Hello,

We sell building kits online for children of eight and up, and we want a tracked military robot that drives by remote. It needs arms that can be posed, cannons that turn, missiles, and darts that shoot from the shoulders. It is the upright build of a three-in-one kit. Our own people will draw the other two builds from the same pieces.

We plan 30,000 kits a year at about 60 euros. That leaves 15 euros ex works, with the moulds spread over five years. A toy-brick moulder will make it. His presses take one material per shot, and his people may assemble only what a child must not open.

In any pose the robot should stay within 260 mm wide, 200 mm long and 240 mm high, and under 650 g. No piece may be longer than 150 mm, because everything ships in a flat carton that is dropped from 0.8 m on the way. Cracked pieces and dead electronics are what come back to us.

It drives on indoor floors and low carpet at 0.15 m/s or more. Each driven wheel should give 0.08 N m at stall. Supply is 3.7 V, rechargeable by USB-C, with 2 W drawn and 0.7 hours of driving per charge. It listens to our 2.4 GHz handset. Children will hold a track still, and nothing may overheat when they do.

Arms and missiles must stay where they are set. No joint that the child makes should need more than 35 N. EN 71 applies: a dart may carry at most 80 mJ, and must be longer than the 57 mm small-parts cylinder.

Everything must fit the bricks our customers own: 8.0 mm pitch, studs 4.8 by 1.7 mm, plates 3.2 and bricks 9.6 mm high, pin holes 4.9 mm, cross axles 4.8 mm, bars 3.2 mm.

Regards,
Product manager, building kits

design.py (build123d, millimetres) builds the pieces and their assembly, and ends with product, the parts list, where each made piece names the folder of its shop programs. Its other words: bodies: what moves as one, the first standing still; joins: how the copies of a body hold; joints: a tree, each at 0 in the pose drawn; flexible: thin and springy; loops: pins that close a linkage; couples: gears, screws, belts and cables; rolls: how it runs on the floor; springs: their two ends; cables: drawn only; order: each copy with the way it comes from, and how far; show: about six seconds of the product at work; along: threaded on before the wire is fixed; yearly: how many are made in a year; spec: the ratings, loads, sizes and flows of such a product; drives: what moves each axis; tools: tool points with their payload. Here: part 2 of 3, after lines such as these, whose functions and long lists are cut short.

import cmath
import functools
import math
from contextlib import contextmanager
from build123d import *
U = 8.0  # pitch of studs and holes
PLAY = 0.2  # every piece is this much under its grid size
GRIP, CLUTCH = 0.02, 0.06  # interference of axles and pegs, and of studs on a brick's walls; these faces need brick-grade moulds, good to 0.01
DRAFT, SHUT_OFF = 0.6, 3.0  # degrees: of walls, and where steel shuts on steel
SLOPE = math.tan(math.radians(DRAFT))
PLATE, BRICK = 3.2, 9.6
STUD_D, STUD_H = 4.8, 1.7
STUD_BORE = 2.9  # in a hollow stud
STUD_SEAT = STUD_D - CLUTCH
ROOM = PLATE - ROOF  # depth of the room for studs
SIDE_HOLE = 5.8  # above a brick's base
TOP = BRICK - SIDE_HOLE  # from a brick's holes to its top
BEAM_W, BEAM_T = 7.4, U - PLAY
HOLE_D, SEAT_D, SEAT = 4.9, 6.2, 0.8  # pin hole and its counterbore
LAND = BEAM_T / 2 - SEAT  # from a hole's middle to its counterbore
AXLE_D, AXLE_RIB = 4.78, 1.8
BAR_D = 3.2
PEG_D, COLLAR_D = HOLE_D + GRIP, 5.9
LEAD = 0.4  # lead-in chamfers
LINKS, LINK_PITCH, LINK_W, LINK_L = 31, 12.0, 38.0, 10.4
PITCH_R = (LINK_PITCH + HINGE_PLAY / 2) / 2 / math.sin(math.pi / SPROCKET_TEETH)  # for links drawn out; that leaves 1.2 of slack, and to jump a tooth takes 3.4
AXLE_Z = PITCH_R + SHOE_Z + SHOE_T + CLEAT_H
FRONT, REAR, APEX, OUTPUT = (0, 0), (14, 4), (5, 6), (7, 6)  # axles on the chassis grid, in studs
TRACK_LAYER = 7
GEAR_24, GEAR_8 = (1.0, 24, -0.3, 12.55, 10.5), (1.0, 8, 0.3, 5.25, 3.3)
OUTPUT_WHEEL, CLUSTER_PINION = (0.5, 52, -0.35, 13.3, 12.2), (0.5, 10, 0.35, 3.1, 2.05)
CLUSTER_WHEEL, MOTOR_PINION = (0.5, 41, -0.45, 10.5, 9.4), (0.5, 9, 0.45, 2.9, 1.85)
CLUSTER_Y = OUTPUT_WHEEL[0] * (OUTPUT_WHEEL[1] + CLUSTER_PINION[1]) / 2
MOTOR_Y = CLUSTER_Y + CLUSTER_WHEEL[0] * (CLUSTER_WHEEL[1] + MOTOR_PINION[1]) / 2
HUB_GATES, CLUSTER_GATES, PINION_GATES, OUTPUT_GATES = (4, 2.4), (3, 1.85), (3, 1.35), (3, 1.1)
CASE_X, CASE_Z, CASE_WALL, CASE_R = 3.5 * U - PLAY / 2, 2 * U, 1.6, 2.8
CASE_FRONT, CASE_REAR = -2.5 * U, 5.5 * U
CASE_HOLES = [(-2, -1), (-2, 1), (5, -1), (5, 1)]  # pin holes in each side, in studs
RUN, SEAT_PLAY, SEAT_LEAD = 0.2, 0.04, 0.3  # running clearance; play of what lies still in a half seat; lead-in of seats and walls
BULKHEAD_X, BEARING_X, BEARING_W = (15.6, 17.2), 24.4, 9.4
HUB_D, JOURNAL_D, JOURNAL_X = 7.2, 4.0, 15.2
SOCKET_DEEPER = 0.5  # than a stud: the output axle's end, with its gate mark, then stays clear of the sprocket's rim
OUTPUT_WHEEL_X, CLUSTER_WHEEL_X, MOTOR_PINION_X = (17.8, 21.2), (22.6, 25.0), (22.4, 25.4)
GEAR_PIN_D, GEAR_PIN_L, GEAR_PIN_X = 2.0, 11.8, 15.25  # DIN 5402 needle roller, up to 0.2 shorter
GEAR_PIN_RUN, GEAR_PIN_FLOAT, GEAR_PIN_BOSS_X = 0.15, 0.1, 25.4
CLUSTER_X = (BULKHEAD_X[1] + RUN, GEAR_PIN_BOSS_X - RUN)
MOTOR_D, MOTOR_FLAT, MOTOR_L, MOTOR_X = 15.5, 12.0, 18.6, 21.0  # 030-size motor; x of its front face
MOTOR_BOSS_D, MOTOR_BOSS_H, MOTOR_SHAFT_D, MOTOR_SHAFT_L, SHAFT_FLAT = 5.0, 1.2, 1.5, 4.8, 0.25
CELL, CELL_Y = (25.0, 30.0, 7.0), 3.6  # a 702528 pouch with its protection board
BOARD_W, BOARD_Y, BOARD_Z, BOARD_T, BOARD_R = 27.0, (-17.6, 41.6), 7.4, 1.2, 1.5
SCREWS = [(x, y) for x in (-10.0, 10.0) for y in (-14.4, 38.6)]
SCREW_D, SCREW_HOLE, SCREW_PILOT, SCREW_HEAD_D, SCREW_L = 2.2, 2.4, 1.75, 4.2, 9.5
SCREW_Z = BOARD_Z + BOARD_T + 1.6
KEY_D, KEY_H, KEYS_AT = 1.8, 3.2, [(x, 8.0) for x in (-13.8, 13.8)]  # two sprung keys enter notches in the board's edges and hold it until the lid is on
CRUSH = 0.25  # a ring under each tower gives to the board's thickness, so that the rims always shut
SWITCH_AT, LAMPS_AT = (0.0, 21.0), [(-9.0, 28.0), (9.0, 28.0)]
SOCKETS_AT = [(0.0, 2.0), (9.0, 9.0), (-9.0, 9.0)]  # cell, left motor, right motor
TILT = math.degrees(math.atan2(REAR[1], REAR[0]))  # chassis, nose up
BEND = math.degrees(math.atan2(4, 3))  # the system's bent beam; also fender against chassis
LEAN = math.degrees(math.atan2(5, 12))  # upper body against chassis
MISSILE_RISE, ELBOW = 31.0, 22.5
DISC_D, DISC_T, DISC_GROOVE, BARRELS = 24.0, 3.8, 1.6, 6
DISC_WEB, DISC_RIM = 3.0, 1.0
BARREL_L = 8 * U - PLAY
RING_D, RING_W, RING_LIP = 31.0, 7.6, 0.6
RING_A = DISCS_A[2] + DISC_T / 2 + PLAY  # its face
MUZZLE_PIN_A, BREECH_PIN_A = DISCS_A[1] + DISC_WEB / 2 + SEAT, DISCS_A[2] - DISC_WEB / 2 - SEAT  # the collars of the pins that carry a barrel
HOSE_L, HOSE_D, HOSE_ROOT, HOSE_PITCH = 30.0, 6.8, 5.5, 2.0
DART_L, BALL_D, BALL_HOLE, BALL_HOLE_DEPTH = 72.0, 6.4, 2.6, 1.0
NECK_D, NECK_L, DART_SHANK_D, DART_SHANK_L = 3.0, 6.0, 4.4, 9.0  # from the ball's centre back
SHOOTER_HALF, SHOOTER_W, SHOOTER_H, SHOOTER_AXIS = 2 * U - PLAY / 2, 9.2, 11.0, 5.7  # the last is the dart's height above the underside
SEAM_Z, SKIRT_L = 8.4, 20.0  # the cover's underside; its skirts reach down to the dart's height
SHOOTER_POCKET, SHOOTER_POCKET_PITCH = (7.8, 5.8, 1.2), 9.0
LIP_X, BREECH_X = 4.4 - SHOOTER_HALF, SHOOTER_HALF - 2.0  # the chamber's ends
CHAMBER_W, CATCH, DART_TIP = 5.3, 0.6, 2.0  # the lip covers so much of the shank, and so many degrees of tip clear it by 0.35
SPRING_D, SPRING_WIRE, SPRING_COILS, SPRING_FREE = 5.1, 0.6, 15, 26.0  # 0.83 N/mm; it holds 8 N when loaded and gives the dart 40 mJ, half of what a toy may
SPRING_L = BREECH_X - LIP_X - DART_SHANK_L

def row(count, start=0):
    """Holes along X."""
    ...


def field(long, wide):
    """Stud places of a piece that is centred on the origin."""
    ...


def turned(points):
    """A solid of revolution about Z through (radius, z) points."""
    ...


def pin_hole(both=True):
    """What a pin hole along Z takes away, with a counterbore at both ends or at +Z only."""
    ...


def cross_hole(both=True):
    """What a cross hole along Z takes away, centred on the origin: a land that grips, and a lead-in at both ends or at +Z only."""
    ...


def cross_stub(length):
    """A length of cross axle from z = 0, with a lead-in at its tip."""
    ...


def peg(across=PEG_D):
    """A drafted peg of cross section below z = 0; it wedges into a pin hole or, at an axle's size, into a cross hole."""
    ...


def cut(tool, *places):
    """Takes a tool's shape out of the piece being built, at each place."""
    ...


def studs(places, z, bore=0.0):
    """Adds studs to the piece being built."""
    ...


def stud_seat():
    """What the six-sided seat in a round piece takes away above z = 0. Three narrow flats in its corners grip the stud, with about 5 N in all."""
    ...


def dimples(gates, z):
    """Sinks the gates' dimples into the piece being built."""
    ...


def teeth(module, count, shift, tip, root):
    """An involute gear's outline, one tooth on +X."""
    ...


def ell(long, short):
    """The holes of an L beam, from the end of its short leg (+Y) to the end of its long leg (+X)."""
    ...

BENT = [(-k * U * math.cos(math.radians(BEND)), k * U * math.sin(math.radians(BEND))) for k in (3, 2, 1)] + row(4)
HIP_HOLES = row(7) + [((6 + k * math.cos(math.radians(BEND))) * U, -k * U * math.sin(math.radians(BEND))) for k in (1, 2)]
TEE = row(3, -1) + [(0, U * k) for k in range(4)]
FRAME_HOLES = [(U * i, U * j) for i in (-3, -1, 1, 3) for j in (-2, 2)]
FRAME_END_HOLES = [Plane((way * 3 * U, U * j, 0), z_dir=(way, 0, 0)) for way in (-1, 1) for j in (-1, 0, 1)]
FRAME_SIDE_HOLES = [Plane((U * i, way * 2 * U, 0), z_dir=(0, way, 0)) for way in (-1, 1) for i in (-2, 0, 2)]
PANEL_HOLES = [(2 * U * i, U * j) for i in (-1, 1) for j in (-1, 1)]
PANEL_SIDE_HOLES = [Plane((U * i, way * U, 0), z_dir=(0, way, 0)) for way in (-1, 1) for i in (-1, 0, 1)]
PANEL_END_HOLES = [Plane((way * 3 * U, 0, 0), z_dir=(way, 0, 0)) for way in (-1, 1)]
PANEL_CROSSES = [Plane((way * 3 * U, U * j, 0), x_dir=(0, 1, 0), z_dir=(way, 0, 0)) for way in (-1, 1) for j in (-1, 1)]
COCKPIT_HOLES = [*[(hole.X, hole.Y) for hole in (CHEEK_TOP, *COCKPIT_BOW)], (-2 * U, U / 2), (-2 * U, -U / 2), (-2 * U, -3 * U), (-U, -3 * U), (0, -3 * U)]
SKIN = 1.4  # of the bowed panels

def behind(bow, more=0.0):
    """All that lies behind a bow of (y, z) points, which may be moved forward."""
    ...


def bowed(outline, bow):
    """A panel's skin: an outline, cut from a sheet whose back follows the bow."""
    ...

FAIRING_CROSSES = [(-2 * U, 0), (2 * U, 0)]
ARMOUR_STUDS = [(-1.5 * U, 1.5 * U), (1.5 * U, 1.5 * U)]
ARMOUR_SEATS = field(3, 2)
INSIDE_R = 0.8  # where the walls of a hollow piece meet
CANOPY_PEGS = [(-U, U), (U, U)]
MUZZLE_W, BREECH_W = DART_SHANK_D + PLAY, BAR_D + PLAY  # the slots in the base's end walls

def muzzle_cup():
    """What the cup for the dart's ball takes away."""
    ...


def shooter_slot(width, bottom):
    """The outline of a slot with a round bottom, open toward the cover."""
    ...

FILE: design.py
def shooter_room():
    """The spring's chamber, whose floor falls toward the muzzle as far as the dart tips, and the slots in its end walls."""
    floor, long = SHOOTER_AXIS - (SPRING_D + PLAY) / 2, BREECH_X - LIP_X
    with BuildPart() as room:
        with BuildSketch():
            with Locations((LIP_X + long / 2, 0)):
                Rectangle(long, CHAMBER_W)
        extrude(amount=SHOOTER_H, taper=-DRAFT)
        split(bisect_by=Plane((BREECH_X, 0, floor), z_dir=Vector(0, 0, 1).rotate(Axis.Y, -DART_TIP)))
        extrude(Plane.YZ.offset(LIP_X) * shooter_slot(MUZZLE_W, SHOOTER_AXIS - BALL_D / 2 - PLAY), amount=-U)
        extrude(Plane.YZ.offset(BREECH_X) * shooter_slot(BREECH_W, SHOOTER_AXIS - BREECH_W / 2), amount=U)
    return room.part


def make_shooter_base():
    """The trough that the spring lies in, with three shallow pockets in its underside."""
    with BuildPart() as part:
        with BuildSketch(Plane.XY.offset(SEAM_Z)):
            Rectangle(2 * SHOOTER_HALF, SHOOTER_W)
        extrude(amount=-SEAM_Z, taper=DRAFT)
        with Locations((0, 0, SHOOTER_AXIS)):
            Box(SKIRT_L + PLAY / 2, 2 * U, U, align=(Align.CENTER, Align.CENTER, Align.MIN), mode=Mode.SUBTRACT)
        with GridLocations(SHOOTER_POCKET_PITCH, 0, 3, 1):
            Box(*SHOOTER_POCKET, align=(Align.CENTER, Align.CENTER, Align.MIN), mode=Mode.SUBTRACT)
        add(shooter_room(), mode=Mode.SUBTRACT)
        add(muzzle_cup(), mode=Mode.SUBTRACT)
    return part.part


def make_shooter_cover():
    """Its two skirts are welded to the base. A tongue at each end closes a slot; the front one is the lip that catches the dart."""
    with BuildPart() as part:
        with BuildSketch(Plane.XY.offset(SHOOTER_AXIS)):
            Rectangle(2 * SHOOTER_HALF, SHOOTER_W)
        extrude(amount=SHOOTER_H - SHOOTER_AXIS, taper=DRAFT)
        with BuildSketch():
            Rectangle(5 * U, 2 * U)
            Rectangle(SKIRT_L, 2 * U, mode=Mode.SUBTRACT)
            Rectangle(5 * U, CHAMBER_W + PLAY / 2)
        extrude(amount=SEAM_Z, mode=Mode.SUBTRACT)
        tongues = ((PLAY / 2 - SHOOTER_HALF, LIP_X, MUZZLE_W, DART_SHANK_D / 2 - CATCH), (BREECH_X, SHOOTER_HALF - PLAY / 2, BREECH_W, BREECH_W / 2))
        for start, end, slot, clear in tongues:
            with Locations((start, 0, SEAM_Z)):
                Box(end - start, slot, SEAM_Z - SHOOTER_AXIS - clear, align=(Align.MIN, Align.CENTER, Align.MAX))
        add(muzzle_cup(), mode=Mode.SUBTRACT)
        with Locations(*flat(field(4, 1), SHOOTER_H)):  # these studs grip in a beam's pin holes
            add(turned([(0, 0), (PEG_D / 2, 0), (PEG_D / 2, STUD_H - 0.2), (PEG_D / 2 - 0.2, STUD_H), (0, STUD_H)]))
    return part.part


def make_shooter_spring():
    """A coil spring as it sits behind the loaded dart."""
    with BuildPart() as part:
        with BuildSketch():
            Circle(SPRING_D / 2)
            Circle(SPRING_D / 2 - SPRING_WIRE, mode=Mode.SUBTRACT)
        extrude(amount=SPRING_L)
    return part.part


def make_dart():
    """A hollow ball at the origin, a neck, the shank that the lip catches and the spring pushes, and a bar along -Z."""
    tail, shank, heel = BALL_D / 2 - DART_L, DART_SHANK_D / 2, -NECK_L - DART_SHANK_L
    with BuildPart() as part:
        Sphere(BALL_D / 2)
        add(turned([(0, 0), (0, tail), (BAR_D / 2 - LEAD, tail), (BAR_D / 2, tail + LEAD), (BAR_D / 2, heel), (shank, heel), (shank, -NECK_L), (NECK_D / 2, -NECK_L), (NECK_D / 2, 0)]))
        with Locations((0, 0, -BALL_HOLE_DEPTH)):
            Cylinder(BALL_HOLE / 2, BALL_D, align=(Align.CENTER, Align.CENTER, Align.MIN), mode=Mode.SUBTRACT)
    return part.part


FIN_BOW = [(-1.0, -3.8), (5.0, -4.6), (16.0, -2.1)]
FIN_OUTLINE = [(-14.5, 0), (4.5, 0), (6.0, 2.5), (10.0, 2.5), (11.5, 0), (20.5, 0), (21.0, 7.0), (26.0, 15.0), (-13.0, 10.4), (-17.0, 4.5)]
FIN_BOSSES, FIN_BOSS_H = [(-U, 0), (2 * U, 2 * U)], 7.4  # from one hole to another
FIN_HOLE, *FIN_CROSSES = [Plane((x, U / 2, 0), x_dir=(1, 0, 0), z_dir=(0, -1, 0)) for x in (-U, 0, 2 * U)]


def make_left_fin():
    """A small bowed panel on the roof: X aft, Y up, Z outward. Two round bosses stand in its hollow side."""
    back = -U * 0.75
    with BuildPart() as part:
        for first, last in FIN_BOSSES:
            middle, long = (first + last) / 2, last - first + BEAM_W
            with BuildSketch(Plane.XY.offset(back)):
                with Locations((middle, FIN_BOSS_H / 2)):
                    Rectangle(long + 2 * SLOPE * U, FIN_BOSS_H)
            block = extrude(amount=2 * U, taper=DRAFT, mode=Mode.PRIVATE)
            with BuildSketch(Plane.XZ):
                with Locations((middle, 0)):
                    RectangleRounded(long, BEAM_W, BEAM_W / 2 - 0.01)
                    Polygon((-long / 2, 0), (-long / 2 + SLOPE * back, back), (long / 2 - SLOPE * back, back), (long / 2, 0), align=None)
            add(block & extrude(amount=-U, mode=Mode.PRIVATE))
        add(behind(FIN_BOW, SKIN / 2), mode=Mode.SUBTRACT)
        with BuildSketch() as outline:
            Polygon(*FIN_OUTLINE, align=None)
            fillet(outline.vertices().filter_by(lambda corner: corner.Y > 0), 1.0)
        add(bowed(outline.sketch, FIN_BOW))
        cut(turned([(0, -U / 2), (HOLE_D / 2, -U / 2), (HOLE_D / 2, U / 2), (0, U / 2)]), FIN_HOLE)
        cut(cross_hole(both=False), *FIN_CROSSES)
    return part.part


def make_right_fin():
    return mirror(make_left_fin(), about=Plane.YZ)


def make_stud_sleeve():
    """A sleeve with a cross hole along Z and a stud on a flat at +X."""
    with BuildPart() as part:
        with BuildSketch():
            Circle(BEAM_W / 2)
            Rectangle(U / 2, BEAM_W, align=(Align.MIN, Align.CENTER))
        extrude(amount=BEAM_T / 2, both=True, taper=DRAFT)
        with Locations(Location((U / 2 - 0.1, 0, 0), (0, 90, 0))):
            Cylinder(STUD_D / 2, STUD_H + 0.1, align=(Align.CENTER, Align.CENTER, Align.MIN))
        cut(cross_hole(), (0, 0))
    return part.part


SLEEVE = 1.5 * U  # from an angle connector's hub to its ends
SHANK = Plane((0, 0, 0), x_dir=(0, 0, 1), z_dir=Vector(-1, 0, 0).rotate(Axis.Z, -ELBOW))


def make_angle_connector():
    """A pin hole along Z between a sleeve with a cross hole and, 157.5 degrees from it, a shank."""
    sleeve, r = Plane((0, 0, 0), x_dir=(0, 0, 1), z_dir=(1, 0, 0)), BEAM_W / 2 - 0.1
    with BuildPart() as part:
        with BuildSketch():
            Circle(BEAM_W / 2 + 0.3)
        extrude(amount=BEAM_T / 2, both=True, taper=DRAFT)
        add(sleeve * turned([(0, 0), (r, 0), (r, SLEEVE), (0, SLEEVE)]))
        add(SHANK * turned([(0, 0), (r, 0), (r, SLEEVE - 0.3), (1.0, SLEEVE - 0.2), (0, SLEEVE - 0.2)]))
        with BuildSketch(Plane.XY):
            with Locations(Location(SHANK.z_dir * 7.4, -ELBOW)):
                SlotOverall(6.0, 2.6)
        extrude(amount=U / 2, both=True, taper=-DRAFT, mode=Mode.SUBTRACT)
        add(SHANK.offset(SLEEVE - 1) * cross_stub(U))
        cut(cross_hole(both=False), sleeve.offset(U + 0.1))
        cut(pin_hole(), (0, 0))
    return part.part


def fins(outline, root):
    """Four thin fins of a (radius, z) outline, on the axes; they are thickest at the height root."""
    with BuildPart() as blades:
        with BuildSketch(Plane.XZ):
            Polygon(*outline, align=None)
        extrude(amount=1.0, both=True)
        for way in (-1, 1):
            split(bisect_by=Plane((0, way * 0.62, root), z_dir=(0, -way, SLOPE if root else -SLOPE)))
        with PolarLocations(0, 4):
            add(blades.part)
    return blades.part


def make_missile_body():
    """A finned round brick on a cross peg, with a stud for the cone."""
    with BuildPart() as part:
        add(turned([(0, 0), (3.6, 0), (3.45, BRICK), (STUD_BORE / 2, BRICK), (STUD_BORE / 2 - 0.1, 1.6), (0, 1.6)]))
        add(fins([(3.0, 0), (7.6, 0), (7.6, 2.0), (3.0, BRICK - 0.4)], 0))
        studs([(0, 0)], BRICK, STUD_BORE)
        add(peg(AXLE_D), rotation=(0, 0, 45))
    return part.part


def make_missile_cone():
    inside = STUD_SEAT / 2
    with BuildPart() as part:
        add(turned([(inside, 0), (3.9, 0), (3.9, 1.0), (2.8, BRICK), (1.4, BRICK), (1.4, BRICK - 1), (inside, ROOM)]))
        studs([(0, 0)], BRICK, STUD_BORE)
        cut(stud_seat(), (0, 0))
    return part.part


def make_missile_tail():
    """A nozzle with four swept fins round a cross hole."""
    with BuildPart() as part:
        add(turned([(0, 0), (3.5, 0), (3.65, U), (0, U)]))
        add(fins([(3.0, 0), (3.6, 0), (7.8, U - 2.9), (7.8, U), (3.0, U)], U))
        cut(cross_hole(), Location((0, 0, U / 2), 45))
    return part.part


# ================================================================ cannon
BARREL_PLACES = [(U * math.cos(a), U * math.sin(a)) for a in (2 * math.pi * k / BARRELS for k in range(BARRELS))]


def make_disc():
    """A grooved wheel: a sunk web with six pin holes, between its rim and a hub with a slit cross hole."""
    r, t = DISC_D / 2, DISC_T / 2
    with BuildPart() as part:
        face = [(r, DISC_GROOVE / 2), (r, t - 0.2), (r - 0.2, t), (r - DISC_RIM + LEAD, t), (r - DISC_RIM, DISC_WEB / 2), (BEAM_T / 2, DISC_WEB / 2), (BEAM_W / 2, t), (0, t)]
        add(turned([*[(x, -z) for x, z in reversed(face)], (r - 0.6, 0), *face]))
        with Locations(*BARREL_PLACES):
            Cylinder(HOLE_D / 2, U, mode=Mode.SUBTRACT)
        cut(cross_hole(), (0, 0))
        Box(1.1, 9.0, U, mode=Mode.SUBTRACT)
    return part.part


def make_barrel():
    """A plain bar of eight studs' length below z = 0."""
    with BuildPart() as part:
        Cylinder(BAR_D / 2, BARREL_L, align=(Align.CENTER, Align.CENTER, Align.MAX))
        chamfer(part.edges().filter_by(GeomType.CIRCLE), LEAD)
    return part.part


def make_ring():
    """The cannon's base: a rim round a dished front, and a hub along +Z. The lips of six pins catch behind its web."""
    r, dish, web = RING_D / 2, DISC_D / 2, BREECH_PIN_A + U / 2 + LAND - RING_A
    with BuildPart() as part:
        add(turned([(0, 0), (dish, 0), (dish + 0.4, 3.0), (r - 1.6, 3.0), (r - 1.5, -RING_LIP), (r, -RING_LIP), (r - 0.12, RING_W), (r - 1.5, RING_W), (r - 1.6, 4.5),
                    (dish - 0.9, 4.5), (dish - 1.0, web), (BEAM_W / 2 + 0.1, web), (BEAM_W / 2, BEAM_T), (0, BEAM_T)]))
        with Locations(*BARREL_PLACES):
            Cylinder(HOLE_D / 2, U, mode=Mode.SUBTRACT)
        cut(cross_hole(), (0, 0, BEAM_T / 2))
    return part.part


def make_hose():
    """Corrugated hose along Z, cut to length. Its bore is a pin hole's, and a pin's lips catch in a corrugation."""
    wall = lambda rib, root, crest: [(across / 2, HOSE_PITCH * (k + share)) for k in range(round(HOSE_L / HOSE_PITCH)) for across, share in zip((root, crest, crest, root), rib)]
    outside, inside = wall((0.05, 0.2, 0.8, 0.95), HOSE_ROOT, HOSE_D), wall((0.15, 0.3, 0.7, 0.85), HOLE_D, HOLE_D + HOSE_D - HOSE_ROOT)
    with BuildPart() as part:
        add(turned([(HOLE_D / 2, 0), (HOSE_ROOT / 2, 0), *outside, (HOSE_ROOT / 2, HOSE_L), (HOLE_D / 2, HOSE_L), *reversed(inside)]))
    return part.part


# ================================================================ power module
# X across, Y rearward from the output axis; each shell has its rim on z = 0 and its floor toward +Z.
CASE_PINS = [Plane((way * 3 * U, U * y, U), z_dir=(way, 0, 0)) for way in (-1, 1) for y in sorted({y for y, _ in CASE_HOLES})]
CASE_POCKET, CASE_POCKETS = (7.0, 4.4, 1.8), [hole.origin + hole.z_dir * 2 + (0, 0, 5.0) for hole in CASE_PINS]
FLOOR_Z = CASE_Z - CASE_WALL
USB_WINDOW, USB_Z = (12.4, 6.6, 2.0), BOARD_Z + BOARD_T + 1.6  # takes the overmould of a USB-C plug


def motor_section(play=0.0):
    with BuildSketch() as section:
        Circle((MOTOR_D + play) / 2)
        Rectangle(MOTOR_D + 1, MOTOR_FLAT, mode=Mode.INTERSECT)
    return section.sketch


def wall(x, y, mirrored=True, lead=0.0, free=False):
    """Adds a drafted wall between two x and two y, from the rim to the floor of the shell being built. Its edge may have a lead-in; one that stands free is rounded into the floor."""
    with BuildSketch(Plane.XY.offset(lead)) as foot:
        with Locations(*[(way * sum(x) / 2, sum(y) / 2) for way in (1, -1)[: 1 + mirrored]]):
            Rectangle(x[1] - x[0], y[1] - y[0])
    extrude(foot.sketch, amount=FLOOR_Z + 0.2 - lead, taper=-DRAFT)
    if free:
        fillet(edges(Select.LAST).filter_by_position(Axis.Z, FLOOR_Z - 0.01, FLOOR_Z + 0.01).sort_by(Axis.Y).sort_by(Axis.X), INSIDE_R)
    if lead:
        extrude(foot.sketch, amount=-lead, taper=40)


def seat_mouth(across):
    """The flared mouth of a half seat, about the rim."""
    with BuildSketch() as mouth:
        Trapezoid(across + 2 * SEAT_LEAD, 2.5 * SEAT_LEAD, 50, align=(Align.CENTER, Align.MIN))
    return mouth.sketch


def seat(y, diameter, x):
    """Cuts a half seat for a shaft along X into both sides of the shell being built."""
    with BuildSketch(Plane.YZ.offset(x[0]), Plane.YZ.offset(-x[1])) as section:
        with Locations((y, 0)):
            Circle(diameter / 2)
            add(seat_mouth(diameter))
    extrude(section.sketch, amount=x[1] - x[0], mode=Mode.SUBTRACT)


def shell():
    """What both halves share: walls, pin holes, bulkheads and the half seats of all shafts."""
    middle, long, inside = (CASE_FRONT + CASE_REAR) / 2, CASE_REAR - CASE_FRONT - PLAY, CASE_X - CASE_WALL
    with BuildPart() as part:
        with BuildSketch():
            with Locations((0, middle)):
                RectangleRounded(2 * CASE_X, long, CASE_R)
        extrude(amount=CASE_Z, taper=DRAFT)
        fillet(part.edges().group_by(Axis.Z)[-1], INSIDE_R + CASE_WALL)
        outside = part.part
        with BuildSketch():
            with Locations((0, middle)):
                RectangleRounded(2 * inside, long - 2 * CASE_WALL, CASE_R - CASE_WALL)
        extrude(amount=FLOOR_Z, taper=DRAFT, mode=Mode.SUBTRACT)
        fillet(part.edges().filter_by_position(Axis.Z, FLOOR_Z - 0.01, FLOOR_Z + 0.01), INSIDE_R)
        for hole in CASE_PINS:
            way = hole.z_dir.X
            with BuildSketch(Plane.YZ.offset(way * (CASE_X - 1))):
                with Locations((hole.origin.Y, U)):
                    Circle(3.6)
                    Polygon((-3.6, 0), (3.6, 0), (3.68, FLOOR_Z - U + 0.2), (-3.68, FLOOR_Z - U + 0.2), align=None)
            boss = extrude(amount=-way * U, mode=Mode.PRIVATE)
            add(boss.split(Plane(hole.origin - hole.z_dir * (LAND - 0.03), z_dir=(way, 0, SLOPE))) & outside)
        wall(BULKHEAD_X, (-5.0, MOTOR_Y + 9.4), lead=SEAT_LEAD, free=True)
        wall((GEAR_PIN_X - 1.0, BULKHEAD_X[0] + 0.4), (CLUSTER_Y - 2.4, CLUSTER_Y + 2.4))
        wall((GEAR_PIN_BOSS_X, inside + 0.6), (CLUSTER_Y - 2.4, CLUSTER_Y + 2.4), lead=SEAT_LEAD)
        wall((MOTOR_X + 0.1, MOTOR_X + 1.2), (MOTOR_Y - 6.0, MOTOR_Y + 6.0), lead=SEAT_LEAD, free=True)
        wall((BEARING_X, inside + 0.6), (-BEARING_W / 2, BEARING_W / 2), lead=SEAT_LEAD)
        seat(0, HUB_D + RUN, (BEARING_X - 1, CASE_X + 1))
        seat(0, JOURNAL_D + RUN, (JOURNAL_X - 1, BULKHEAD_X[1] + 1))
        seat(CLUSTER_Y, GEAR_PIN_D + SEAT_PLAY, (GEAR_PIN_X - GEAR_PIN_FLOAT, GEAR_PIN_X + GEAR_PIN_L + GEAR_PIN_FLOAT))
        seat(MOTOR_Y, MOTOR_BOSS_D + SEAT_PLAY, (MOTOR_X - 1, MOTOR_X + 2))
        cut(pin_hole(both=False), *CASE_PINS)
        with Locations(*CASE_POCKETS):
            Box(*CASE_POCKET, mode=Mode.SUBTRACT)
    return part.part


def motor_seats():
    """The cradles hold each can by its flats; their sides are clear and flared."""
    with BuildPart() as seats:
        with BuildSketch(Plane.YZ.offset(MOTOR_X - MOTOR_L), Plane.YZ.offset(-MOTOR_X)):
            with Locations((MOTOR_Y, 0)):
                add(motor_section(RUN / 2))
                add(seat_mouth(MOTOR_D + RUN / 2))
        extrude(amount=MOTOR_L)
    return seats.part


LUG, LUGS_Y = [(0.05, 0), (0.05, -0.9), (0.5, -1.5), (1.3, -1.5), (1.3, 0)], (-8.5, 34.0)  # (from the wall, z)


def make_lower_shell():
    """Carries the cell, the motors' rear cradles and the four posts and two keys of the board; lugs centre the upper shell."""
    with BuildPart() as part:
        add(shell())
        wall((5.0, 6.2), (MOTOR_Y - 9.1, MOTOR_Y + 9.1))
        wall((-1.4, 1.4), (MOTOR_Y - 2.0, MOTOR_Y + 2.0), mirrored=False, lead=SEAT_LEAD)
        add(motor_seats(), mode=Mode.SUBTRACT)
        front, rear, side = CASE_FRONT + PLAY / 2 + CASE_WALL, CASE_REAR - PLAY / 2 - CASE_WALL, CASE_X - CASE_WALL
        post = SCREWS[-1][0]
        wall((post - 1.2, post + 1.2), (front - 0.4, SCREWS[0][1]))
        wall((post - 1.2, post + 1.2), (SCREWS[-1][1], rear + 0.4))
        with Locations(*SCREWS):
            add(turned([(0, -BOARD_Z), (2.2, -BOARD_Z), (2.5, FLOOR_Z + 0.2), (0, FLOOR_Z + 0.2)]))
            add(turned([(0, -BOARD_Z), (SCREW_PILOT / 2 + 0.3, -BOARD_Z), (SCREW_PILOT / 2 + 0.04, 0.4 - BOARD_Z), (SCREW_PILOT / 2 - 0.05, 1.2), (0, 1.2)]), mode=Mode.SUBTRACT)
            add(turned([(0, 2.6), (1.1, 2.6), (1.3, CASE_Z), (0, CASE_Z)]), mode=Mode.SUBTRACT)
        (key_x, key_y), tip = KEYS_AT[-1], -BOARD_Z - KEY_H
        wall((key_x, BULKHEAD_X[0] + 0.4), (key_y - 0.5, key_y + 0.5))
        with Locations(*KEYS_AT):
            add(turned([(0, tip), (0.4, tip), (KEY_D / 2, -BOARD_Z - BOARD_T), (KEY_D / 2, -BOARD_Z), (KEY_D / 2 + 0.23, FLOOR_Z + 0.2), (0, FLOOR_Z + 0.2)]))
        for y in LUGS_Y:
            wall((side - 1.3, side + 0.4), (y - 0.6, y + 0.6))
            for way in (-1, 1):
                with BuildSketch(Plane.XZ.offset(-y)):
                    Polygon(*[(way * (side - x), z) for x, z in LUG], align=None)
                extrude(amount=0.6, both=True)
        for y, way in ((front, 1), (rear, -1)):
            wall((-0.6, 0.6), sorted((y - 0.4 * way, y + 1.3 * way)), mirrored=False)
            with BuildSketch(Plane.YZ):
                Polygon(*[(y + way * x, z) for x, z in LUG], align=None)
            extrude(amount=0.6, both=True)
    return part.part


def make_upper_shell():
    """Four towers press the board onto the posts; windows for the USB-C plug, the switch and the lamps."""
    foot, ring = BOARD_Z + BOARD_T + CRUSH, SCREW_HOLE / 2 + 0.6
    with BuildPart() as part:
        add(shell())
        add(motor_seats(), mode=Mode.SUBTRACT)
        with BuildSketch(Plane.XY.offset(foot)):
            for x, y in SCREWS:
                with Locations((x, y)):
                    Circle(3.4)
                    Rectangle(6.8, 4.4, align=(Align.CENTER, Align.MIN if y > 0 else Align.MAX))
        extrude(amount=FLOOR_Z + 0.2 - foot, taper=-DRAFT)
        with Locations(*SCREWS):
            add(turned([(ring - 0.35, foot), (ring - 0.1, foot - CRUSH), (ring + 0.1, foot - CRUSH), (ring + 0.35, foot)]))
            add(turned([(0, foot), (SCREW_HOLE / 2, foot), (SCREW_HOLE / 2, SCREW_Z), (SCREW_HEAD_D / 2 + 0.15, SCREW_Z), (SCREW_HEAD_D / 2 + 0.25, CASE_Z), (0, CASE_Z)]), mode=Mode.SUBTRACT)
        with BuildSketch(Plane.XZ.offset(-CASE_REAR)):
            with Locations((0, USB_Z)):
                RectangleRounded(*USB_WINDOW)
        extrude(amount=CASE_WALL + 0.6, mode=Mode.SUBTRACT)
        with BuildSketch(Plane.XY.offset(CASE_Z)):
            with Locations(SWITCH_AT):
                RectangleRounded(5.0, 2.8, 0.4)
            with Locations(*LAMPS_AT):
                Circle(1.0)
        extrude(amount=-CASE_WALL, mode=Mode.SUBTRACT)
    return part.part


# The gears' z is the distance from the module's middle plane.
def make_output_gear():
    """The wheel between a journal and a hub with a cross socket."""
    low, high = OUTPUT_WHEEL_X
    with BuildPart() as part:
        extrude(teeth(*OUTPUT_WHEEL).moved(Pos(0, 0, low)), amount=high - low)
        with BuildSketch(Plane.XY.offset(high)):
            Circle(OUTPUT_WHEEL[4] - 1.4)
        extrude(amount=-1.8, mode=Mode.SUBTRACT)
        shoulder = BULKHEAD_X[1] + RUN
        add(turned([(0, JOURNAL_X), (JOURNAL_D / 2 - 0.3, JOURNAL_X), (JOURNAL_D / 2, JOURNAL_X + 0.3), (JOURNAL_D / 2, shoulder), (4.25, shoulder), (4.15, BEARING_X - RUN),
                    (HUB_D / 2, BEARING_X - RUN), (HUB_D / 2 - 0.04, CASE_X), (0, CASE_X)]))
        cut(cross_hole(both=False), (0, 0, 3 * U), (0, 0, 3 * U - SOCKET_DEEPER))
        add(turned([(0, JOURNAL_X + 1.6), (0.75, JOURNAL_X + 1.6), (0.8, 3 * U), (0, 3 * U)]), mode=Mode.SUBTRACT)
        dimples(OUTPUT_GATES, JOURNAL_X)
    return part.part


def make_cluster_gear():
    """A wheel and a pinion in one, running on a steel pin."""
    low, high = CLUSTER_WHEEL_X
    (start, end), bore = CLUSTER_X, (GEAR_PIN_D + GEAR_PIN_RUN) / 2
    with BuildPart() as part:
        extrude(teeth(*CLUSTER_WHEEL).moved(Pos(0, 0, low)), amount=high - low)
        with BuildSketch(Plane.XY.offset(high)):
            Circle(CLUSTER_WHEEL[4] - 1.3)
        extrude(amount=-1.0, mode=Mode.SUBTRACT)
        extrude(teeth(*CLUSTER_PINION).moved(Pos(0, 0, start)), amount=low - start)
        add(turned([(0, low), (2.4, low), (2.4, end), (0, end)]))
        add(turned([(0, start), (bore + RUN, start), (bore, start + RUN), (bore, end - RUN), (bore + RUN, end), (0, end)]), mode=Mode.SUBTRACT)
        dimples(CLUSTER_GATES, end)
    return part.part


def shaft_section(less=0.0):
    """The motor shaft's end, with its flat toward +X."""
    with BuildSketch() as section:
        Circle((MOTOR_SHAFT_D - less) / 2)
        with Locations((MOTOR_SHAFT_D / 2 - SHAFT_FLAT, 0)):
            Rectangle(U, U, align=(Align.MIN, Align.CENTER), mode=Mode.SUBTRACT)
    return section.sketch


def make_motor_pinion():
    low, high = MOTOR_PINION_X
    with BuildPart() as part:
        extrude(teeth(*MOTOR_PINION).moved(Pos(0, 0, low)), amount=high - low)
        extrude(shaft_section(2 * GRIP), amount=CASE_X, mode=Mode.SUBTRACT)
        add(turned([(0, low), (MOTOR_SHAFT_D / 2 + 0.15, low), (0, low + MOTOR_SHAFT_D / 2 + 0.15)]), mode=Mode.SUBTRACT)
        dimples(PINION_GATES, high)
    return part.part


TAG_X = 5.0  # solder tags on the motor's end cap


def make_motor():
    """The can, with its bearing bosses and two solder tags."""
    rear = MOTOR_X - MOTOR_L
    with BuildPart() as part:
        extrude(motor_section().moved(Pos(0, 0, rear)), amount=MOTOR_L)
        add(turned([(0, rear - 0.9), (2.0, rear - 0.9), (2.0, rear), (MOTOR_BOSS_D / 2, rear), (MOTOR_BOSS_D / 2, MOTOR_X + MOTOR_BOSS_H), (0, MOTOR_X + MOTOR_BOSS_H)]))
        with Locations(*[(x, 0, rear - 0.8) for x in (-TAG_X, TAG_X)]):
            Box(0.3, 1.4, 1.6)
        add(turned([(0, rear), (MOTOR_SHAFT_D / 2 + 0.02, rear), (MOTOR_SHAFT_D / 2 + 0.02, CASE_X), (0, CASE_X)]), mode=Mode.SUBTRACT)
    return part.part


def make_motor_shaft():
    """The flat's shoulder stops the pinion."""
    r, rear, shoulder, tip = MOTOR_SHAFT_D / 2, MOTOR_X - MOTOR_L + 0.1, MOTOR_PINION_X[0], MOTOR_X + MOTOR_SHAFT_L
    with BuildPart() as part:
        add(turned([(0, rear), (r, rear), (r, shoulder), (0, shoulder)]))
        extrude(shaft_section().moved(Pos(0, 0, shoulder)), amount=tip - shoulder)
        add(turned([(r - 0.2, tip), (r + 0.1, tip - 0.3), (r + 0.1, tip)]), mode=Mode.SUBTRACT)
    return part.part


def make_gear_pin():
    r = GEAR_PIN_D / 2
    with BuildPart() as part:
        add(turned([(0, 0), (r - 0.2, 0), (r, 0.2), (r, GEAR_PIN_L - 0.2), (r - 0.2, GEAR_PIN_L), (0, GEAR_PIN_L)]))
    return part.part


def make_cell():
    with BuildPart() as part:
        Box(*CELL, align=(Align.CENTER, Align.CENTER, Align.MIN))
        fillet(part.edges().filter_by(Axis.Y), 2.0)
    return part.part


def make_board():
    with BuildPart() as part:
        with BuildSketch():
            with Locations((0, sum(BOARD_Y) / 2)):
                RectangleRounded(BOARD_W, BOARD_Y[1] - BOARD_Y[0], BOARD_R)
            with Locations(*SCREWS):
                Circle(SCREW_HOLE / 2, mode=Mode.SUBTRACT)
            with Locations(*KEYS_AT):
                Circle(KEY_D / 2, mode=Mode.SUBTRACT)
        extrude(amount=BOARD_T)
    return part.part


SOCKET, PLUG_H = (5.9, 4.5, 6.0), 8.0  # JST PH, two poles 2.0 apart; the key lies toward +Y
POLES_Y = 0.55  # from the socket's middle toward its key


def make_socket():
    with BuildPart() as part:
        Box(*SOCKET, align=(Align.CENTER, Align.CENTER, Align.MIN))
        with Locations((0, 0, 1.6)):
            Box(4.9, 3.5, SOCKET[2], align=(Align.CENTER, Align.CENTER, Align.MIN), mode=Mode.SUBTRACT)
            with Locations((0, 2)):
                Box(1.2, 2, SOCKET[2], align=(Align.CENTER, Align.CENTER, Align.MIN), mode=Mode.SUBTRACT)
    return part.part


def make_plug():
    with BuildPart() as part:
        with Locations((0, 0, 1.6)):
            Box(4.9 + GRIP, 3.5 + GRIP, PLUG_H - 1.6, align=(Align.CENTER, Align.CENTER, Align.MIN))
            with Locations((0, 1.75)):
                Box(1.0, 1.0, PLUG_H - 1.6, align=(Align.CENTER, Align.CENTER, Align.MIN))
        with Locations((0, 0, PLUG_H)):
            Box(5.8, 4.5, 1.0, align=(Align.CENTER, Align.CENTER, Align.MAX))
    return part.part


def make_screw():
    r, head = SCREW_D / 2, SCREW_HEAD_D / 2
    with BuildPart() as part:
        add(turned([(0, -SCREW_L), (0.2, -SCREW_L), (r, 1.76 - SCREW_L), (r, 0), (head, 0), (head, 1.06), (1.4, 1.83), (0, 1.83)]))
        with Locations((0, 0, 1.83)):
            Box(2.0, 0.5, 2.0, mode=Mode.SUBTRACT)
            Box(0.5, 2.0, 2.0, mode=Mode.SUBTRACT)
    return part.part


# ================================================================ the kit
BLACK, DARK, GREY, LIGHT = "#1c1d1f plastic", "#48494c plastic", "#7d7f82 plastic", "#c4c6c8 plastic"
BLUE, RED, WHITE = "#2f7fe0 plastic", "#dc2430 plastic", "#eeeae0 plastic"
CLEAR_YELLOW, CLEAR_RED, CLEAR_BLUE = "#c9c41e clear", "#d23c32 clear", "#2f7fe0 clear"
POM, NYLON = "acetal (POM)", "PA6"

def flat(points, z=0.0):
    return [(x, y, z) for x, y in points]


def along(low, high, at=(0, 0)):
    """A plug that reaches from one z to another."""
    return [((*at, low), (*at, high))]


def tips(points):
    return [(point, point) for point in points]


def holes_of(holes, crosses=()):
    return {"hole": flat(h for k, h in enumerate(holes) if k not in crosses), "cross": flat(holes[k] for k in crosses)}


def studded(long, wide, high=PLATE, low=0.0):
    return {"seat": flat(field(long, wide), low), "stud": tips(flat(field(long, wide), high)) if high else []}


def origins(planes):
    return [tuple(plane.origin) for plane in planes]


def pegs(places, z):
    return {"peg": tips(flat(places, z))}


CROSS = {"cross": [(0, 0, 0)]}
# Each mould: its material, and where its piece connects. Pins, pegs, axles, studs and bars go into holes, crosses, seats and bores.
MOULDS = {
    **{f"beam_{n}": ("ABS", holes_of(row(n))) for n in (3, 5, 7, 9, 15)},
    "beam_2": ("ABS", holes_of(row(2), (0,))),
    "thin_beam": ("ABS", holes_of(row(3), (0, 2))),
    "shoulder_beam": ("ABS", holes_of(row(3))),
    "nose_beam": ("ABS", holes_of(row(4), (0, 3))),
    "hip_beam": ("ABS", holes_of(HIP_HOLES, (0, 6))),
    "t_beam": ("ABS", holes_of(TEE)),
    "l_beam_2x4": ("ABS", holes_of(ell(4, 2))),
    "l_beam_3x5": ("ABS", holes_of(ell(5, 3))),
    "bent_beam": ("ABS", holes_of(BENT, (0,))),
    "frame": ("ABS", {"hole": flat(FRAME_HOLES) + origins(FRAME_END_HOLES + FRAME_SIDE_HOLES)}),
    "cross_block": ("ABS", holes_of(row(2), (1,))),
    "stud_beam": ("ABS", {**holes_of(row(3, -1)), "stud": tips([(x, way * U / 2, 0) for x, _ in field(4, 1) for way in (-1, 1)])}),
    "panel": ("ABS", {"hole": flat(PANEL_HOLES) + origins(PANEL_SIDE_HOLES + PANEL_END_HOLES), "cross": origins(PANEL_CROSSES)}),
    "cockpit_side": ("ABS", holes_of(COCKPIT_HOLES)),
    "pin": (POM, {"pin": along(-U, U), "bore": [(0, 0, 0)]}),
    "friction_pin": (POM, {"pin": along(-U, U), "bore": [(0, 0, 0)]}),
    "long_pin": (POM, {"pin": along(-U, 0) + along(U, 2 * U), "peg": along(0, U), "bore": [(0, 0, 0)]}),
    "half_pin": (POM, {"pin": along(-U, 0), "stud": tips([(0, 0, 0)])}),
    "axle_pin": (POM, {"pin": along(-U, 0), "axle": along(0, U)}),
    "long_friction_pin": (POM, {"pin": along(-U, 0) + along(U, 2 * U), "peg": along(0, U)}),
    **{f"axle_{n}": (POM, {"axle": along(-n * U / 2, n * U / 2)}) for n in (2, 3, 4, 5, 11, 16)},
    "bush": ("ABS", CROSS),
    "link": (POM, {}),
    "sprocket": ("ABS", CROSS),
    "gear_24": (POM, CROSS),
    "gear_8": (NYLON, CROSS),
    **{f"{side}_fairing": ("ABS", {"cross": flat(FAIRING_CROSSES)}) for side in ("left", "right")},
    **{f"plate_{w}x{n}": ("ABS", studded(n, w)) for w, n in ((1, 4), (1, 5), (2, 4), (3, 4))},
    **{f"tile_{w}x{n}": ("ABS", studded(n, w, 0)) for w, n in ((1, 1), (1, 4), (1, 5), (2, 4), (3, 3))},
    **{f"brick_{n}": ("ABS", {**studded(n, 1, TOP, -SIDE_HOLE), **holes_of(field(n - (n > 2), 1))}) for n in (2, 8, 12)},
    "grille": ("ABS", studded(2, 1, 0)),
    "grille_slope": ("ABS", studded(2, 1, 0)),
    "left_wing": ("ABS", studded(1, 1)),
    "right_wing": ("ABS", studded(1, 1)),
    "apron": ("ABS", studded(3, 2, 0)),
    "armour": ("ABS", {"seat": flat(ARMOUR_SEATS), "stud": tips(flat(ARMOUR_STUDS, 2 * PLATE))}),
    "lamp": ("PC", studded(1, 1)),
    "tube": ("ABS", studded(1, 1, 0)),
    "vent": ("ABS", studded(4, 5, 0)),
    "canopy": ("PC", pegs(CANOPY_PEGS, U)),
    "shooter_base": ("ABS", {}),
    "shooter_cover": ("ABS", pegs(field(4, 1), SHOOTER_H + U / 2)),
    "dart": ("PC", {"bar": along(BALL_D / 2 - DART_L, 0)}),
    "left_fin": ("ABS", {"cross": origins(FIN_CROSSES)}),
    "right_fin": ("ABS", {"cross": [(-x, y, z) for x, y, z in origins(FIN_CROSSES)]}),
    "stud_sleeve": ("ABS", {**CROSS, "stud": tips([(U / 2, 0, 0)])}),
    "angle_connector": ("ABS", {"hole": [(0, 0, 0)], "cross": [(U, 0, 0)], "axle": [((0, 0, 0), tuple(SHANK.z_dir * (SLEEVE + U)))]}),
    "missile_body": ("ABS", {"axle": along(-U, 0), "stud": tips([(0, 0, BRICK)])}),
    "missile_cone": ("ABS", studded(1, 1, 0)),
    "missile_tail": ("ABS", {"cross": [(0, 0, U / 2)]}),
    "disc": ("ABS", {**CROSS, "eye": flat(BARREL_PLACES)}),
    "barrel": (POM, {"bar": along(-BARREL_L, 0)}),
    "ring": ("ABS", {"cross": [(0, 0, U / 2)], "hole": flat(BARREL_PLACES)}),
    "lower_shell": ("ABS", {"hole": origins(CASE_PINS)}),
    "upper_shell": ("ABS", {"hole": origins(CASE_PINS)}),
    "output_gear": (POM, {"cross": [(0, 0, 3 * U)]}),
    "cluster_gear": (NYLON, {}),
    "motor_pinion": (POM, {}),
}
# An eye is a pin hole in a thin web: a pin's lips stand clear of it.
FITS = [("pin", "hole", "snap"), ("pin", "eye", "press"), ("peg", "hole", "press"), ("peg", "eye", "press"), ("axle", "cross", "press"), ("stud", "seat", "press"), ("bar", "bore", "press")]
PLUGS = {plug for plug, _, _ in FITS}

# The moulded pieces by colour; a name without its colour word is the name of its mould.
COLOURS = {
    BLACK: ["Link", "Sprocket", "Gear 24", "Gear 8", "Pin", "Friction pin", "Long pin", "Axle 2", "Axle 3", "Axle 4", "Axle 5", "Axle 11", "Axle 16", "Bush", "Beam 15", "Black beam 9", "T beam",
            "Black L beam 3x5", "Black L beam 2x4", "Brick 8", "Brick 12", "Tube", "Barrel", "Half pin", "Black axle pin"],
    DARK: ["Beam 5", "Beam 7", "Beam 9", "Beam 2", "L beam 2x4", "Frame", "Cross block", "Stud beam", "Brick 2", "Grille slope", "Vent", "Disc", "Ring", "Stud sleeve", "Tile 1x1", "Tile 1x5",
           "Dark panel", "Long friction pin", "Lower shell", "Upper shell"],
    GREY: ["Bent beam", "Left fairing", "Right fairing", "Plate 1x4", "Plate 1x5", "Plate 3x4", "Plate 2x4", "Tile 1x4", "Tile 3x3", "Left wing", "Right wing", "Apron", "Armour", "Grey beam 2",
           "Left fin", "Right fin", "Cockpit side", "Shoulder beam"],
    LIGHT: ["Panel", "Hip beam", "Nose beam", "Light beam 3", "Light beam 2", "Thin beam", "Light axle pin", "Light brick 2", "Tile 2x4", "Grille", "Shooter base", "Shooter cover", "Angle connector", "Missile body"],
    BLUE: ["Blue long pin", "Blue half pin", "Axle pin"],
    RED: ["Missile cone", "Missile tail"],
    WHITE: ["Output gear", "Cluster gear", "Motor pinion"],
    CLEAR_YELLOW: ["Canopy", "Dart"],
    CLEAR_RED: ["Red lamp"],
    CLEAR_BLUE: ["Blue lamp"],
}


def mould_of(name):
    first, *rest = name.lower().split()
    return "_".join([first, *rest] if "_".join([first, *rest]) in MOULDS else rest)


# ================================================================ building instructions
OUT, IN, AFT, FORE, UP, DOWN = (1, 0, 0), (-1, 0, 0), (0, 1, 0), (0, -1, 0), (0, 0, 1), (0, 0, -1)
SIDES = {"left": 1, "right": -1}
CHASSIS = Pos(0, 0, AXLE_Z) * Rot(-TILT, 0, 0)
MODULE = CHASSIS * Pos(0, OUTPUT[0] * U, OUTPUT[1] * U)
HIP = (3, 11)
FENDER = CHASSIS * Pos(0, HIP[0] * U, HIP[1] * U) * Rot(BEND, 0, 0)
TORSO = CHASSIS * Pos(0, 5 * U, 13 * U) * Rot(LEAN, 0, 0) * Pos(0, 0, 6 * U)
TRAVEL, ROLL_IN = 40, 20  # how far a piece comes in; degrees through which a gear is rolled into mesh

places = {}  # piece: its copies' locations
body_of = {}  # copy: the body that it moves with
steps, moving = [[]], ["frame"]
joins, joints, loops, springs = [], [], [], []


class Grid:
    """One of the model's grids, for the left side or mirrored for the right. Places are in studs."""

    def __init__(self, frame, side=1, unit=U):
        self.frame, self.side, self.unit = frame, side, unit

    def own(self, v):
        x, y, z = v
        return Vector(self.side * x, y, z)

    def point(self, at):
        return tuple((self.frame * Pos(self.own(at) * self.unit)).position)

    def way(self, v):
        return tuple(((self.frame * Pos(self.own(v))).position - self.frame.position).normalized())

    def path(self, *moves):
        return [tuple(Vector(self.way(move)) * Vector(move).length) for move in moves]

    def lay(self, name, at, x, z, come, rise=0.0):
        origin = self.own(at) * self.unit + z * rise
        places.setdefault(name, []).append(self.frame * Plane(origin, x_dir=x, z_dir=z).location)
        copy = f"{name}-{len(places[name])}"
        body_of[copy] = moving[-1]
        steps[-1].append({"put": [copy], "from": self.way(come), "travel": TRAVEL})
        return copy

    def put(self, name, at, z=OUT, x=None, rise=0.0, come=None):
        """Puts a piece with its Z and X as given, rise mm along its Z from the grid point; it comes in along its Z."""
        return self.lay(name, at, self.own(x or (UP if abs(z[2]) < 0.1 else OUT)), self.own(z), come or z, rise)

    def beam(self, name, at, x, y, come=OUT):
        """Puts a flat piece with its long leg along x and its short leg toward y."""
        return self.lay(name, at, self.own(x), self.own(x).cross(self.own(y)), come)

    def pins(self, name, between, *holes, z=OUT):
        """Pins across the model, their collars between two layers; a long end points along z."""
        return [self.put(name, (between, *hole), z) for hole in holes]

    def hinge(self, name, at, axis, **more):
        joints.append({"name": name, "type": "hinge", "on": moving[-1], "moves": name, "at": self.point(at), "axis": axis, **more})


def comes(**way):
    """Gives the piece that was put last another way in than a straight one."""
    steps[-1][-1] = {"put": steps[-1][-1]["put"], **way}


def rolls_in(grid, y, gear):
    """The gear that was put last meets the teeth of the one aft of it, and is rolled about their pitch point down into its seats."""
    pitch_point = grid.point((0, y + gear[0] * gear[1] / 2, 0))
    comes(turn={"at": pitch_point, "axis": IN, "angle": ROLL_IN}, path=grid.path(Vector(heading(180 - ROLL_IN)) * 3 * gear[0], (0, 0, TRAVEL)))


def with_the_one_before():
    last = steps[-1].pop()
    steps[-1][-1]["put"] += last["put"]


@contextmanager
def aside(name, grid, *come):
    """What is put here is built aside, and then brought in as one; several moves are in mm, from its place outward."""
    steps.append([])
    yield
    group = steps.pop()
    way = {"from": grid.way(come[0]), "travel": 3 * TRAVEL} if len(come) == 1 else {"path": grid.path(*come)}
    steps[-1] += [{"group": name, "steps": group}, {"put": ["@" + name], **way}]


@contextmanager
def body(name):
    moving.append(name)
    yield
    moving.pop()


def heading(degrees):
    """A direction in the side view, from aft toward up."""
    return (0, math.cos(math.radians(degrees)), math.sin(math.radians(degrees)))


# ---------------------------------------------------------------- the chain, in the chassis' side view as complex numbers
WHEELS = [complex(*axle) * U for axle in (FRONT, APEX, REAR)]
FIRST_KNUCKLE = 41.3  # along the chain from where it leaves the floor at the front; it has just entered a gap of the front idler
LINK_BEND = (-20, 65)  # a free hinge bends so far backward, and round the wheel, without touching
LINK_LIFT = [-40, 1]  # the first link, off the idler about its knuckle
SHOW_RUN, SHOW_STEP = 108, 9  # degrees of a sprocket


def on_chain(distance):
    """The point of the hinge line so far along it: round the front wheel, over the top and back along the floor."""
    for k in range(2 * len(WHEELS)):
        before, here, after = (WHEELS[(k + i) % len(WHEELS)] for i in (-1, 0, 1))
        arrives, leaves = (here - before) / abs(here - before), (after - here) / abs(after - here)
        wrap = cmath.phase(arrives / leaves) * PITCH_R
        if distance <= wrap:
            return here + 1j * arrives * cmath.rect(PITCH_R, -distance / PITCH_R)
        if distance <= wrap + abs(after - here):
            return here + leaves * (1j * PITCH_R + distance - wrap)
        distance -= wrap + abs(after - here)


def chain_hinges(run=0):
    """The links' hinges, evenly spaced, once the sprockets have run forward by so many degrees; their play takes up what the loop is longer than its links."""
    loop, pitch = sum(abs(WHEELS[k] - WHEELS[k - 1]) for k in range(len(WHEELS))) + 2 * math.pi * PITCH_R, LINK_PITCH
    for _ in range(5):
        marks = [FIRST_KNUCKLE - math.radians(run) * PITCH_R]
        for _ in range(LINKS):
            mark = marks[-1] + pitch
            for _ in range(5):
                mark += pitch - abs(on_chain(mark) - on_chain(marks[-1]))
            marks.append(mark)
        pitch += (marks[0] + loop - marks[-1]) / LINKS
    return [on_chain(mark) for mark in [marks[-2], *marks[:-1]]]


HINGES = chain_hinges()
CHORDS = [b - a for a, b in zip(HINGES, HINGES[1:])]


def tracks_at(run):
    """The angles of the left drive and of the links' hinges, once the sprockets have run forward by so many degrees."""
    now = chain_hinges(run)
    swung = [math.degrees(cmath.phase((b - a) / chord)) for a, b, chord in zip(now, now[1:], CHORDS)]
    return {"left drive": run, **{f"{side} link {k + 1}": link - before for side in SIDES for k, (link, before) in enumerate(zip(swung, [run, *swung]))}}


def wheel_turn(axle):
    """How a sprocket stands, so that a gap lies on a knuckle."""
    centre = complex(*axle) * U
    seated = [hinge - centre for hinge in HINGES[:-1] if abs(hinge - centre) < PITCH_R + 0.001]
    return math.degrees(cmath.phase(seated[len(seated) // 2]))


def meshed(turn, gear, mate):
    """How a gear stands that lies straight aft of one which stands at turn."""
    return 180 + 180 / mate[1] - turn * gear[1] / mate[1]


OUTPUT_TURN = meshed(wheel_turn(APEX), GEAR_24, GEAR_8)
CLUSTER_TURN = meshed(OUTPUT_TURN, OUTPUT_WHEEL, CLUSTER_PINION)
ROTOR_TURN = meshed(CLUSTER_TURN, CLUSTER_WHEEL, MOTOR_PINION)
named = {}  # the copies that couples, drives and joints refer to


# ---------------------------------------------------------------- sub-assemblies
def build_module():
    """A closed unit. It comes out sideways once the right track unit and riser are pulled off; its four screws then free the cell and the board."""
    case = Grid(MODULE, unit=1)
    with aside("power module", case, IN):
        lower = case.put("Lower shell", (0, 0, 0), DOWN, IN)
        joins.append([case.put("Cell", (0, CELL_Y, -FLOOR_Z), UP), lower, "glue"])  # by thin double-sided tape
        for side, sign in SIDES.items():
            g = Grid(MODULE, sign, unit=1)
            for name, y in (("output", 0), ("cluster", CLUSTER_Y), ("rotor", MOTOR_Y)):
                g.hinge(f"{side} {name}", (MOTOR_X, y, 0), OUT)
            with aside(f"{side} motor", g, UP):
                named[side, "motor"] = g.put("Motor", (0, MOTOR_Y, 0), x=(0, sign, 0))
                with body(f"{side} rotor"):
                    named[side, "shaft"] = g.put("Motor shaft", (0, MOTOR_Y, 0), x=heading(ROTOR_TURN))
                    with_the_one_before()
                    named[side, "pinion"] = g.put("Motor pinion", (0, MOTOR_Y, 0), x=heading(ROTOR_TURN))
            joins.append([named[side, "pinion"], named[side, "shaft"], "press"])
            with aside(f"{side} cluster shaft", g, UP):
                g.put("Gear pin", (GEAR_PIN_X, CLUSTER_Y, 0))
                with body(f"{side} cluster"):
                    named[side, "cluster"] = g.put("Cluster gear", (0, CLUSTER_Y, 0), x=heading(CLUSTER_TURN))
            rolls_in(g, CLUSTER_Y, CLUSTER_WHEEL)
            with body(f"{side} output"):
                named[side, "output gear"] = g.put("Output gear", (0, 0, 0), x=heading(OUTPUT_TURN))
            rolls_in(g, 0, OUTPUT_WHEEL)
        with aside("wired board", case, UP):
            board = case.put("Board", (0, 0, BOARD_Z), UP)
            for x, y in SOCKETS_AT:
                socket, plug = [case.put(name, (x, y - POLES_Y, BOARD_Z), DOWN, IN) for name in ("Socket", "Plug")]
                joins.extend([[socket, board, "solder"], [plug, socket, "press"]])
        case.put("Upper shell", (0, 0, 0), UP)
        for at in SCREWS:
            case.put("Screw", (*at, SCREW_Z), UP)
        for sign in SIDES.values():  # the rear risers go in with it
            g = Grid(CHASSIS, sign)
            g.pins("Pin", 3.5, (12, 5), (12, 7))
            g.beam("Black L beam 3x5", (4, 12, 3), UP, AFT)
            g.pins("Pin", 4.5, (14, 3))


def build_belly():
    g = Grid(CHASSIS)
    level = lambda n: TOP + n * PLATE
    g.put("Brick 12", (1, 3, 8), FORE)  # the spine
    g.put("Plate 3x4", (0, 3, 7), FORE, rise=level(0))
    g.put("Brick 12", (-1, 3, 8), FORE, come=AFT)
    for sign in SIDES.values():
        s = Grid(CHASSIS, sign)
        s.pins("Pin", 1.5, (3, 4), (3, 8))
        s.put("Brick 8", (2, 3, 6), FORE, come=OUT)
        s.put("Tube", (2, 3, 7.5), FORE, rise=level(0))
        s.put("Tube", (2, 3, 8.5), FORE, rise=level(0))
    g.put("Tile 1x5", (0, 3, 2.5), FORE, OUT, level(0))
    g.put("Plate 1x5", (0, 3, 3.5), FORE, OUT, level(0))
    g.put("Plate 3x4", (0, 3, 11), FORE, rise=level(0))
    g.put("Apron", (0, 3, 4), FORE, OUT, level(1))
    g.put("Left wing", (2, 3, 3.5), FORE, rise=level(1))
    g.put("Right wing", (-2, 3, 3.5), FORE, rise=level(1))
    g.put("Plate 3x4", (0, 3, 7), FORE, rise=level(1))
    g.put("Plate 3x4", (0, 3, 11), FORE, rise=level(1))
    g.put("Tile 1x4", (1, 3, 7), FORE, rise=level(2))
    g.put("Tile 1x4", (-1, 3, 7), FORE, rise=level(2))
    g.put("Plate 1x4", (0, 3, 7), FORE, rise=level(2))
    g.put("Tile 1x4", (0, 3, 7), FORE, rise=level(3))
    g.put("Armour", (0, 3, 11), FORE, OUT, level(2))


def build_riser(side):
    """Ties the spine to the module, and holds the track unit by two pins at its main beam and two more on the apex post."""
    g = Grid(CHASSIS, SIDES[side])
    g.pins("Pin", 2.5, (3, 3), (3, 5))
    g.beam("T beam", (3, 3, 2), AFT, UP)
    with aside(f"{side} riser", g, OUT):
        g.beam("Black L beam 3x5", (4, 5, 7), DOWN, FORE)
        g.put("Long pin", (3.5, 5, 5), come=IN)
        g.put("Pin", (3.5, 5, 7), come=IN)
    g.pins("Blue long pin", 3.5, (2, 2), (4, 2))
    g.pins("Pin", 4.5, (5, 3))


def build_track(side):
    g = Grid(CHASSIS, SIDES[side])
    with aside(f"{side} track unit", g, OUT):
        g.beam("Black beam 9", (6, 3, 2), AFT, UP)
        g.pins("Blue long pin", 5.5, (3, 2), (6, 2), (7, 2), (10, 2), z=IN)
        g.beam("Black L beam 3x5", (5, 0, 2), AFT, DOWN, IN)
        g.beam("Black L beam 2x4", (5, 7, 2), UP, FORE, IN)
        g.beam("Black L beam 3x5", (5, *APEX), DOWN, AFT, IN)
        g.beam("Black L beam 3x5", (5, 14, 2), FORE, UP, IN)
        g.pins("Pin", 4.5, (0, 2), (1, 2), (5, 2), (13, 2), z=IN)
        g.beam("Beam 15", (4, 0, 2), AFT, UP, IN)
        g.pins("Pin", 6.5, (5, 2), (9, 2))
        g.beam("Black beam 9", (7, 3, 2), AFT, UP)
        with body(f"{side} output"):
            turn = heading(OUTPUT_TURN)
            g.put("Axle 4", (4.5, *OUTPUT), x=turn, rise=-SOCKET_DEEPER)
            named[side, "gear 8"] = g.put("Gear 8", (6, *OUTPUT), x=turn)
            g.put("Bush", (4, *OUTPUT), x=turn, come=IN)
        for name, axle in (("drive", APEX), ("front idler", FRONT), ("rear idler", REAR)):
            turn = heading(wheel_turn(axle))
            g.hinge(f"{side} {name}", (TRACK_LAYER, *axle), OUT)
            with body(f"{side} {name}"), aside(f"{side} {name} wheel", g, OUT):
                g.put(*(("Axle 4", (6.5, *axle)) if axle == APEX else ("Axle 5", (TRACK_LAYER, *axle))), x=turn)
                named[side, name] = g.put("Sprocket", (TRACK_LAYER, *axle), x=turn)
                if axle == APEX:
                    named[side, "gear 24"] = g.put("Gear 24", (6, *axle), x=turn, come=IN)
                else:
                    g.put("Bush", (6, *axle), x=turn, come=IN)
                    g.put("Bush", (8, *axle), x=turn)
        with aside(f"{side} front bearer", g, OUT):
            g.beam("Black L beam 3x5", (9, 0, 2), AFT, DOWN)
            g.pins("Blue long pin", 8.5, (3, 2), (4, 2), z=IN)
            g.beam("Black L beam 3x5", (8, 5, 2), UP, FORE, IN)
        with aside(f"{side} rear bearer", g, OUT):
            g.beam("Black L beam 3x5", (9, 14, 2), FORE, UP)
            g.pins("Blue long pin", 8.5, (10, 2), (11, 2), z=IN)
            g.beam("Black L beam 2x4", (8, 9, 2), AFT, UP, IN)
        for x, _ in FAIRING_CROSSES:
            g.put("Black axle pin", (8.5, 7 + x / U, 3))
        g.put(f"{side.capitalize()} fairing", (9, 7, 3), x=(0, SIDES[side], 0))
        build_chain(side)


def build_chain(side):
    """Each link is hinged on the one before it, and the last shuts the loop on the first."""
    g, name = Grid(CHASSIS, SIDES[side]), lambda k: f"{side} link {k % LINKS + 1}"
    at = lambda point: (TRACK_LAYER, point.real / U, point.imag / U)
    chain = []
    with body(f"{side} front idler"):
        g.hinge(name(0), at(HINGES[1]), OUT, limp=True, range=LINK_LIFT)
    for k, (hinge, chord) in enumerate(zip(HINGES, CHORDS)):
        if k:
            bent = math.degrees(cmath.phase(CHORDS[k - 1] / chord))
            with body(name(k - 1)):
                g.hinge(name(k), at(hinge), OUT, limp=True, range=[round(bent - limit, 1) for limit in reversed(LINK_BEND)])
        with body(name(k)):
            chain.append(g.put("Link", at(hinge + chord / 2), (0, -chord.imag / abs(chord), chord.real / abs(chord)), (SIDES[side], 0, 0)))
    joins.extend([chain[k - 1], chain[k], "snap"] for k in range(LINKS))  # the last hinge is pinched shut with the first link swung up
    loops.append({"between": [name(-1), name(0)], "at": g.point(at(HINGES[0])), "axis": OUT})


def build_waist():
    """A stay braces the hip axle; three L beams a side carry the upper body, and a fourth offers two pins to the fender."""
    g = Grid(CHASSIS)
    g.beam("Beam 7", (0, *HIP), heading(BEND), heading(BEND + 90), come=AFT)
    g.put("Axle 11", (0, *HIP), x=heading(BEND))
    g.put("Long pin", (-0.5, 6, 15), come=IN)
    for side, sign in SIDES.items():
        c, t = Grid(CHASSIS, sign), Grid(TORSO, sign)
        c.beam("Black L beam 2x4", (1, 6, 16), DOWN, AFT)
        c.pins("Pin", 1.5, (3, 12), (3, 13), (6, 13), (7, 16))
        with aside(f"{side} waist bracket", c, OUT):
            t.beam("Black L beam 2x4", (1, 0, -3), DOWN, FORE)
            t.pins("Long pin", 1.5, (0, -6), (0, -4), (0, -3))
            t.pins("Pin", 1.5, (-1, -3))
            c.beam("Black L beam 3x5", (2, 3, 13), AFT, DOWN)
        t.beam("Beam 5", (2, 0, -4), AFT, UP)
        t.beam("Cockpit side", (2, 0, 0), AFT, UP)
        t.pins("Pin", 2.5, (2, -4))
        c.pins("Long pin", 2.5, (3, 7))
        c.pins("Pin", 2.5, (3, 9))
        c.beam("Black L beam 3x5", (3, *HIP), DOWN, AFT)
        c.pins("Pin", 3.5, (4, 11), (5, 11))


def build_posts(side):
    """Two beams that pin the head frame to the waist."""
    t = Grid(TORSO, SIDES[side])
    t.pins("Long pin", 2.5, (0, -2), (2, -2))
    t.beam("Beam 7", (3, 0, 2), DOWN, AFT)
    t.beam("Beam 9", (3, 2, 2), DOWN, AFT)
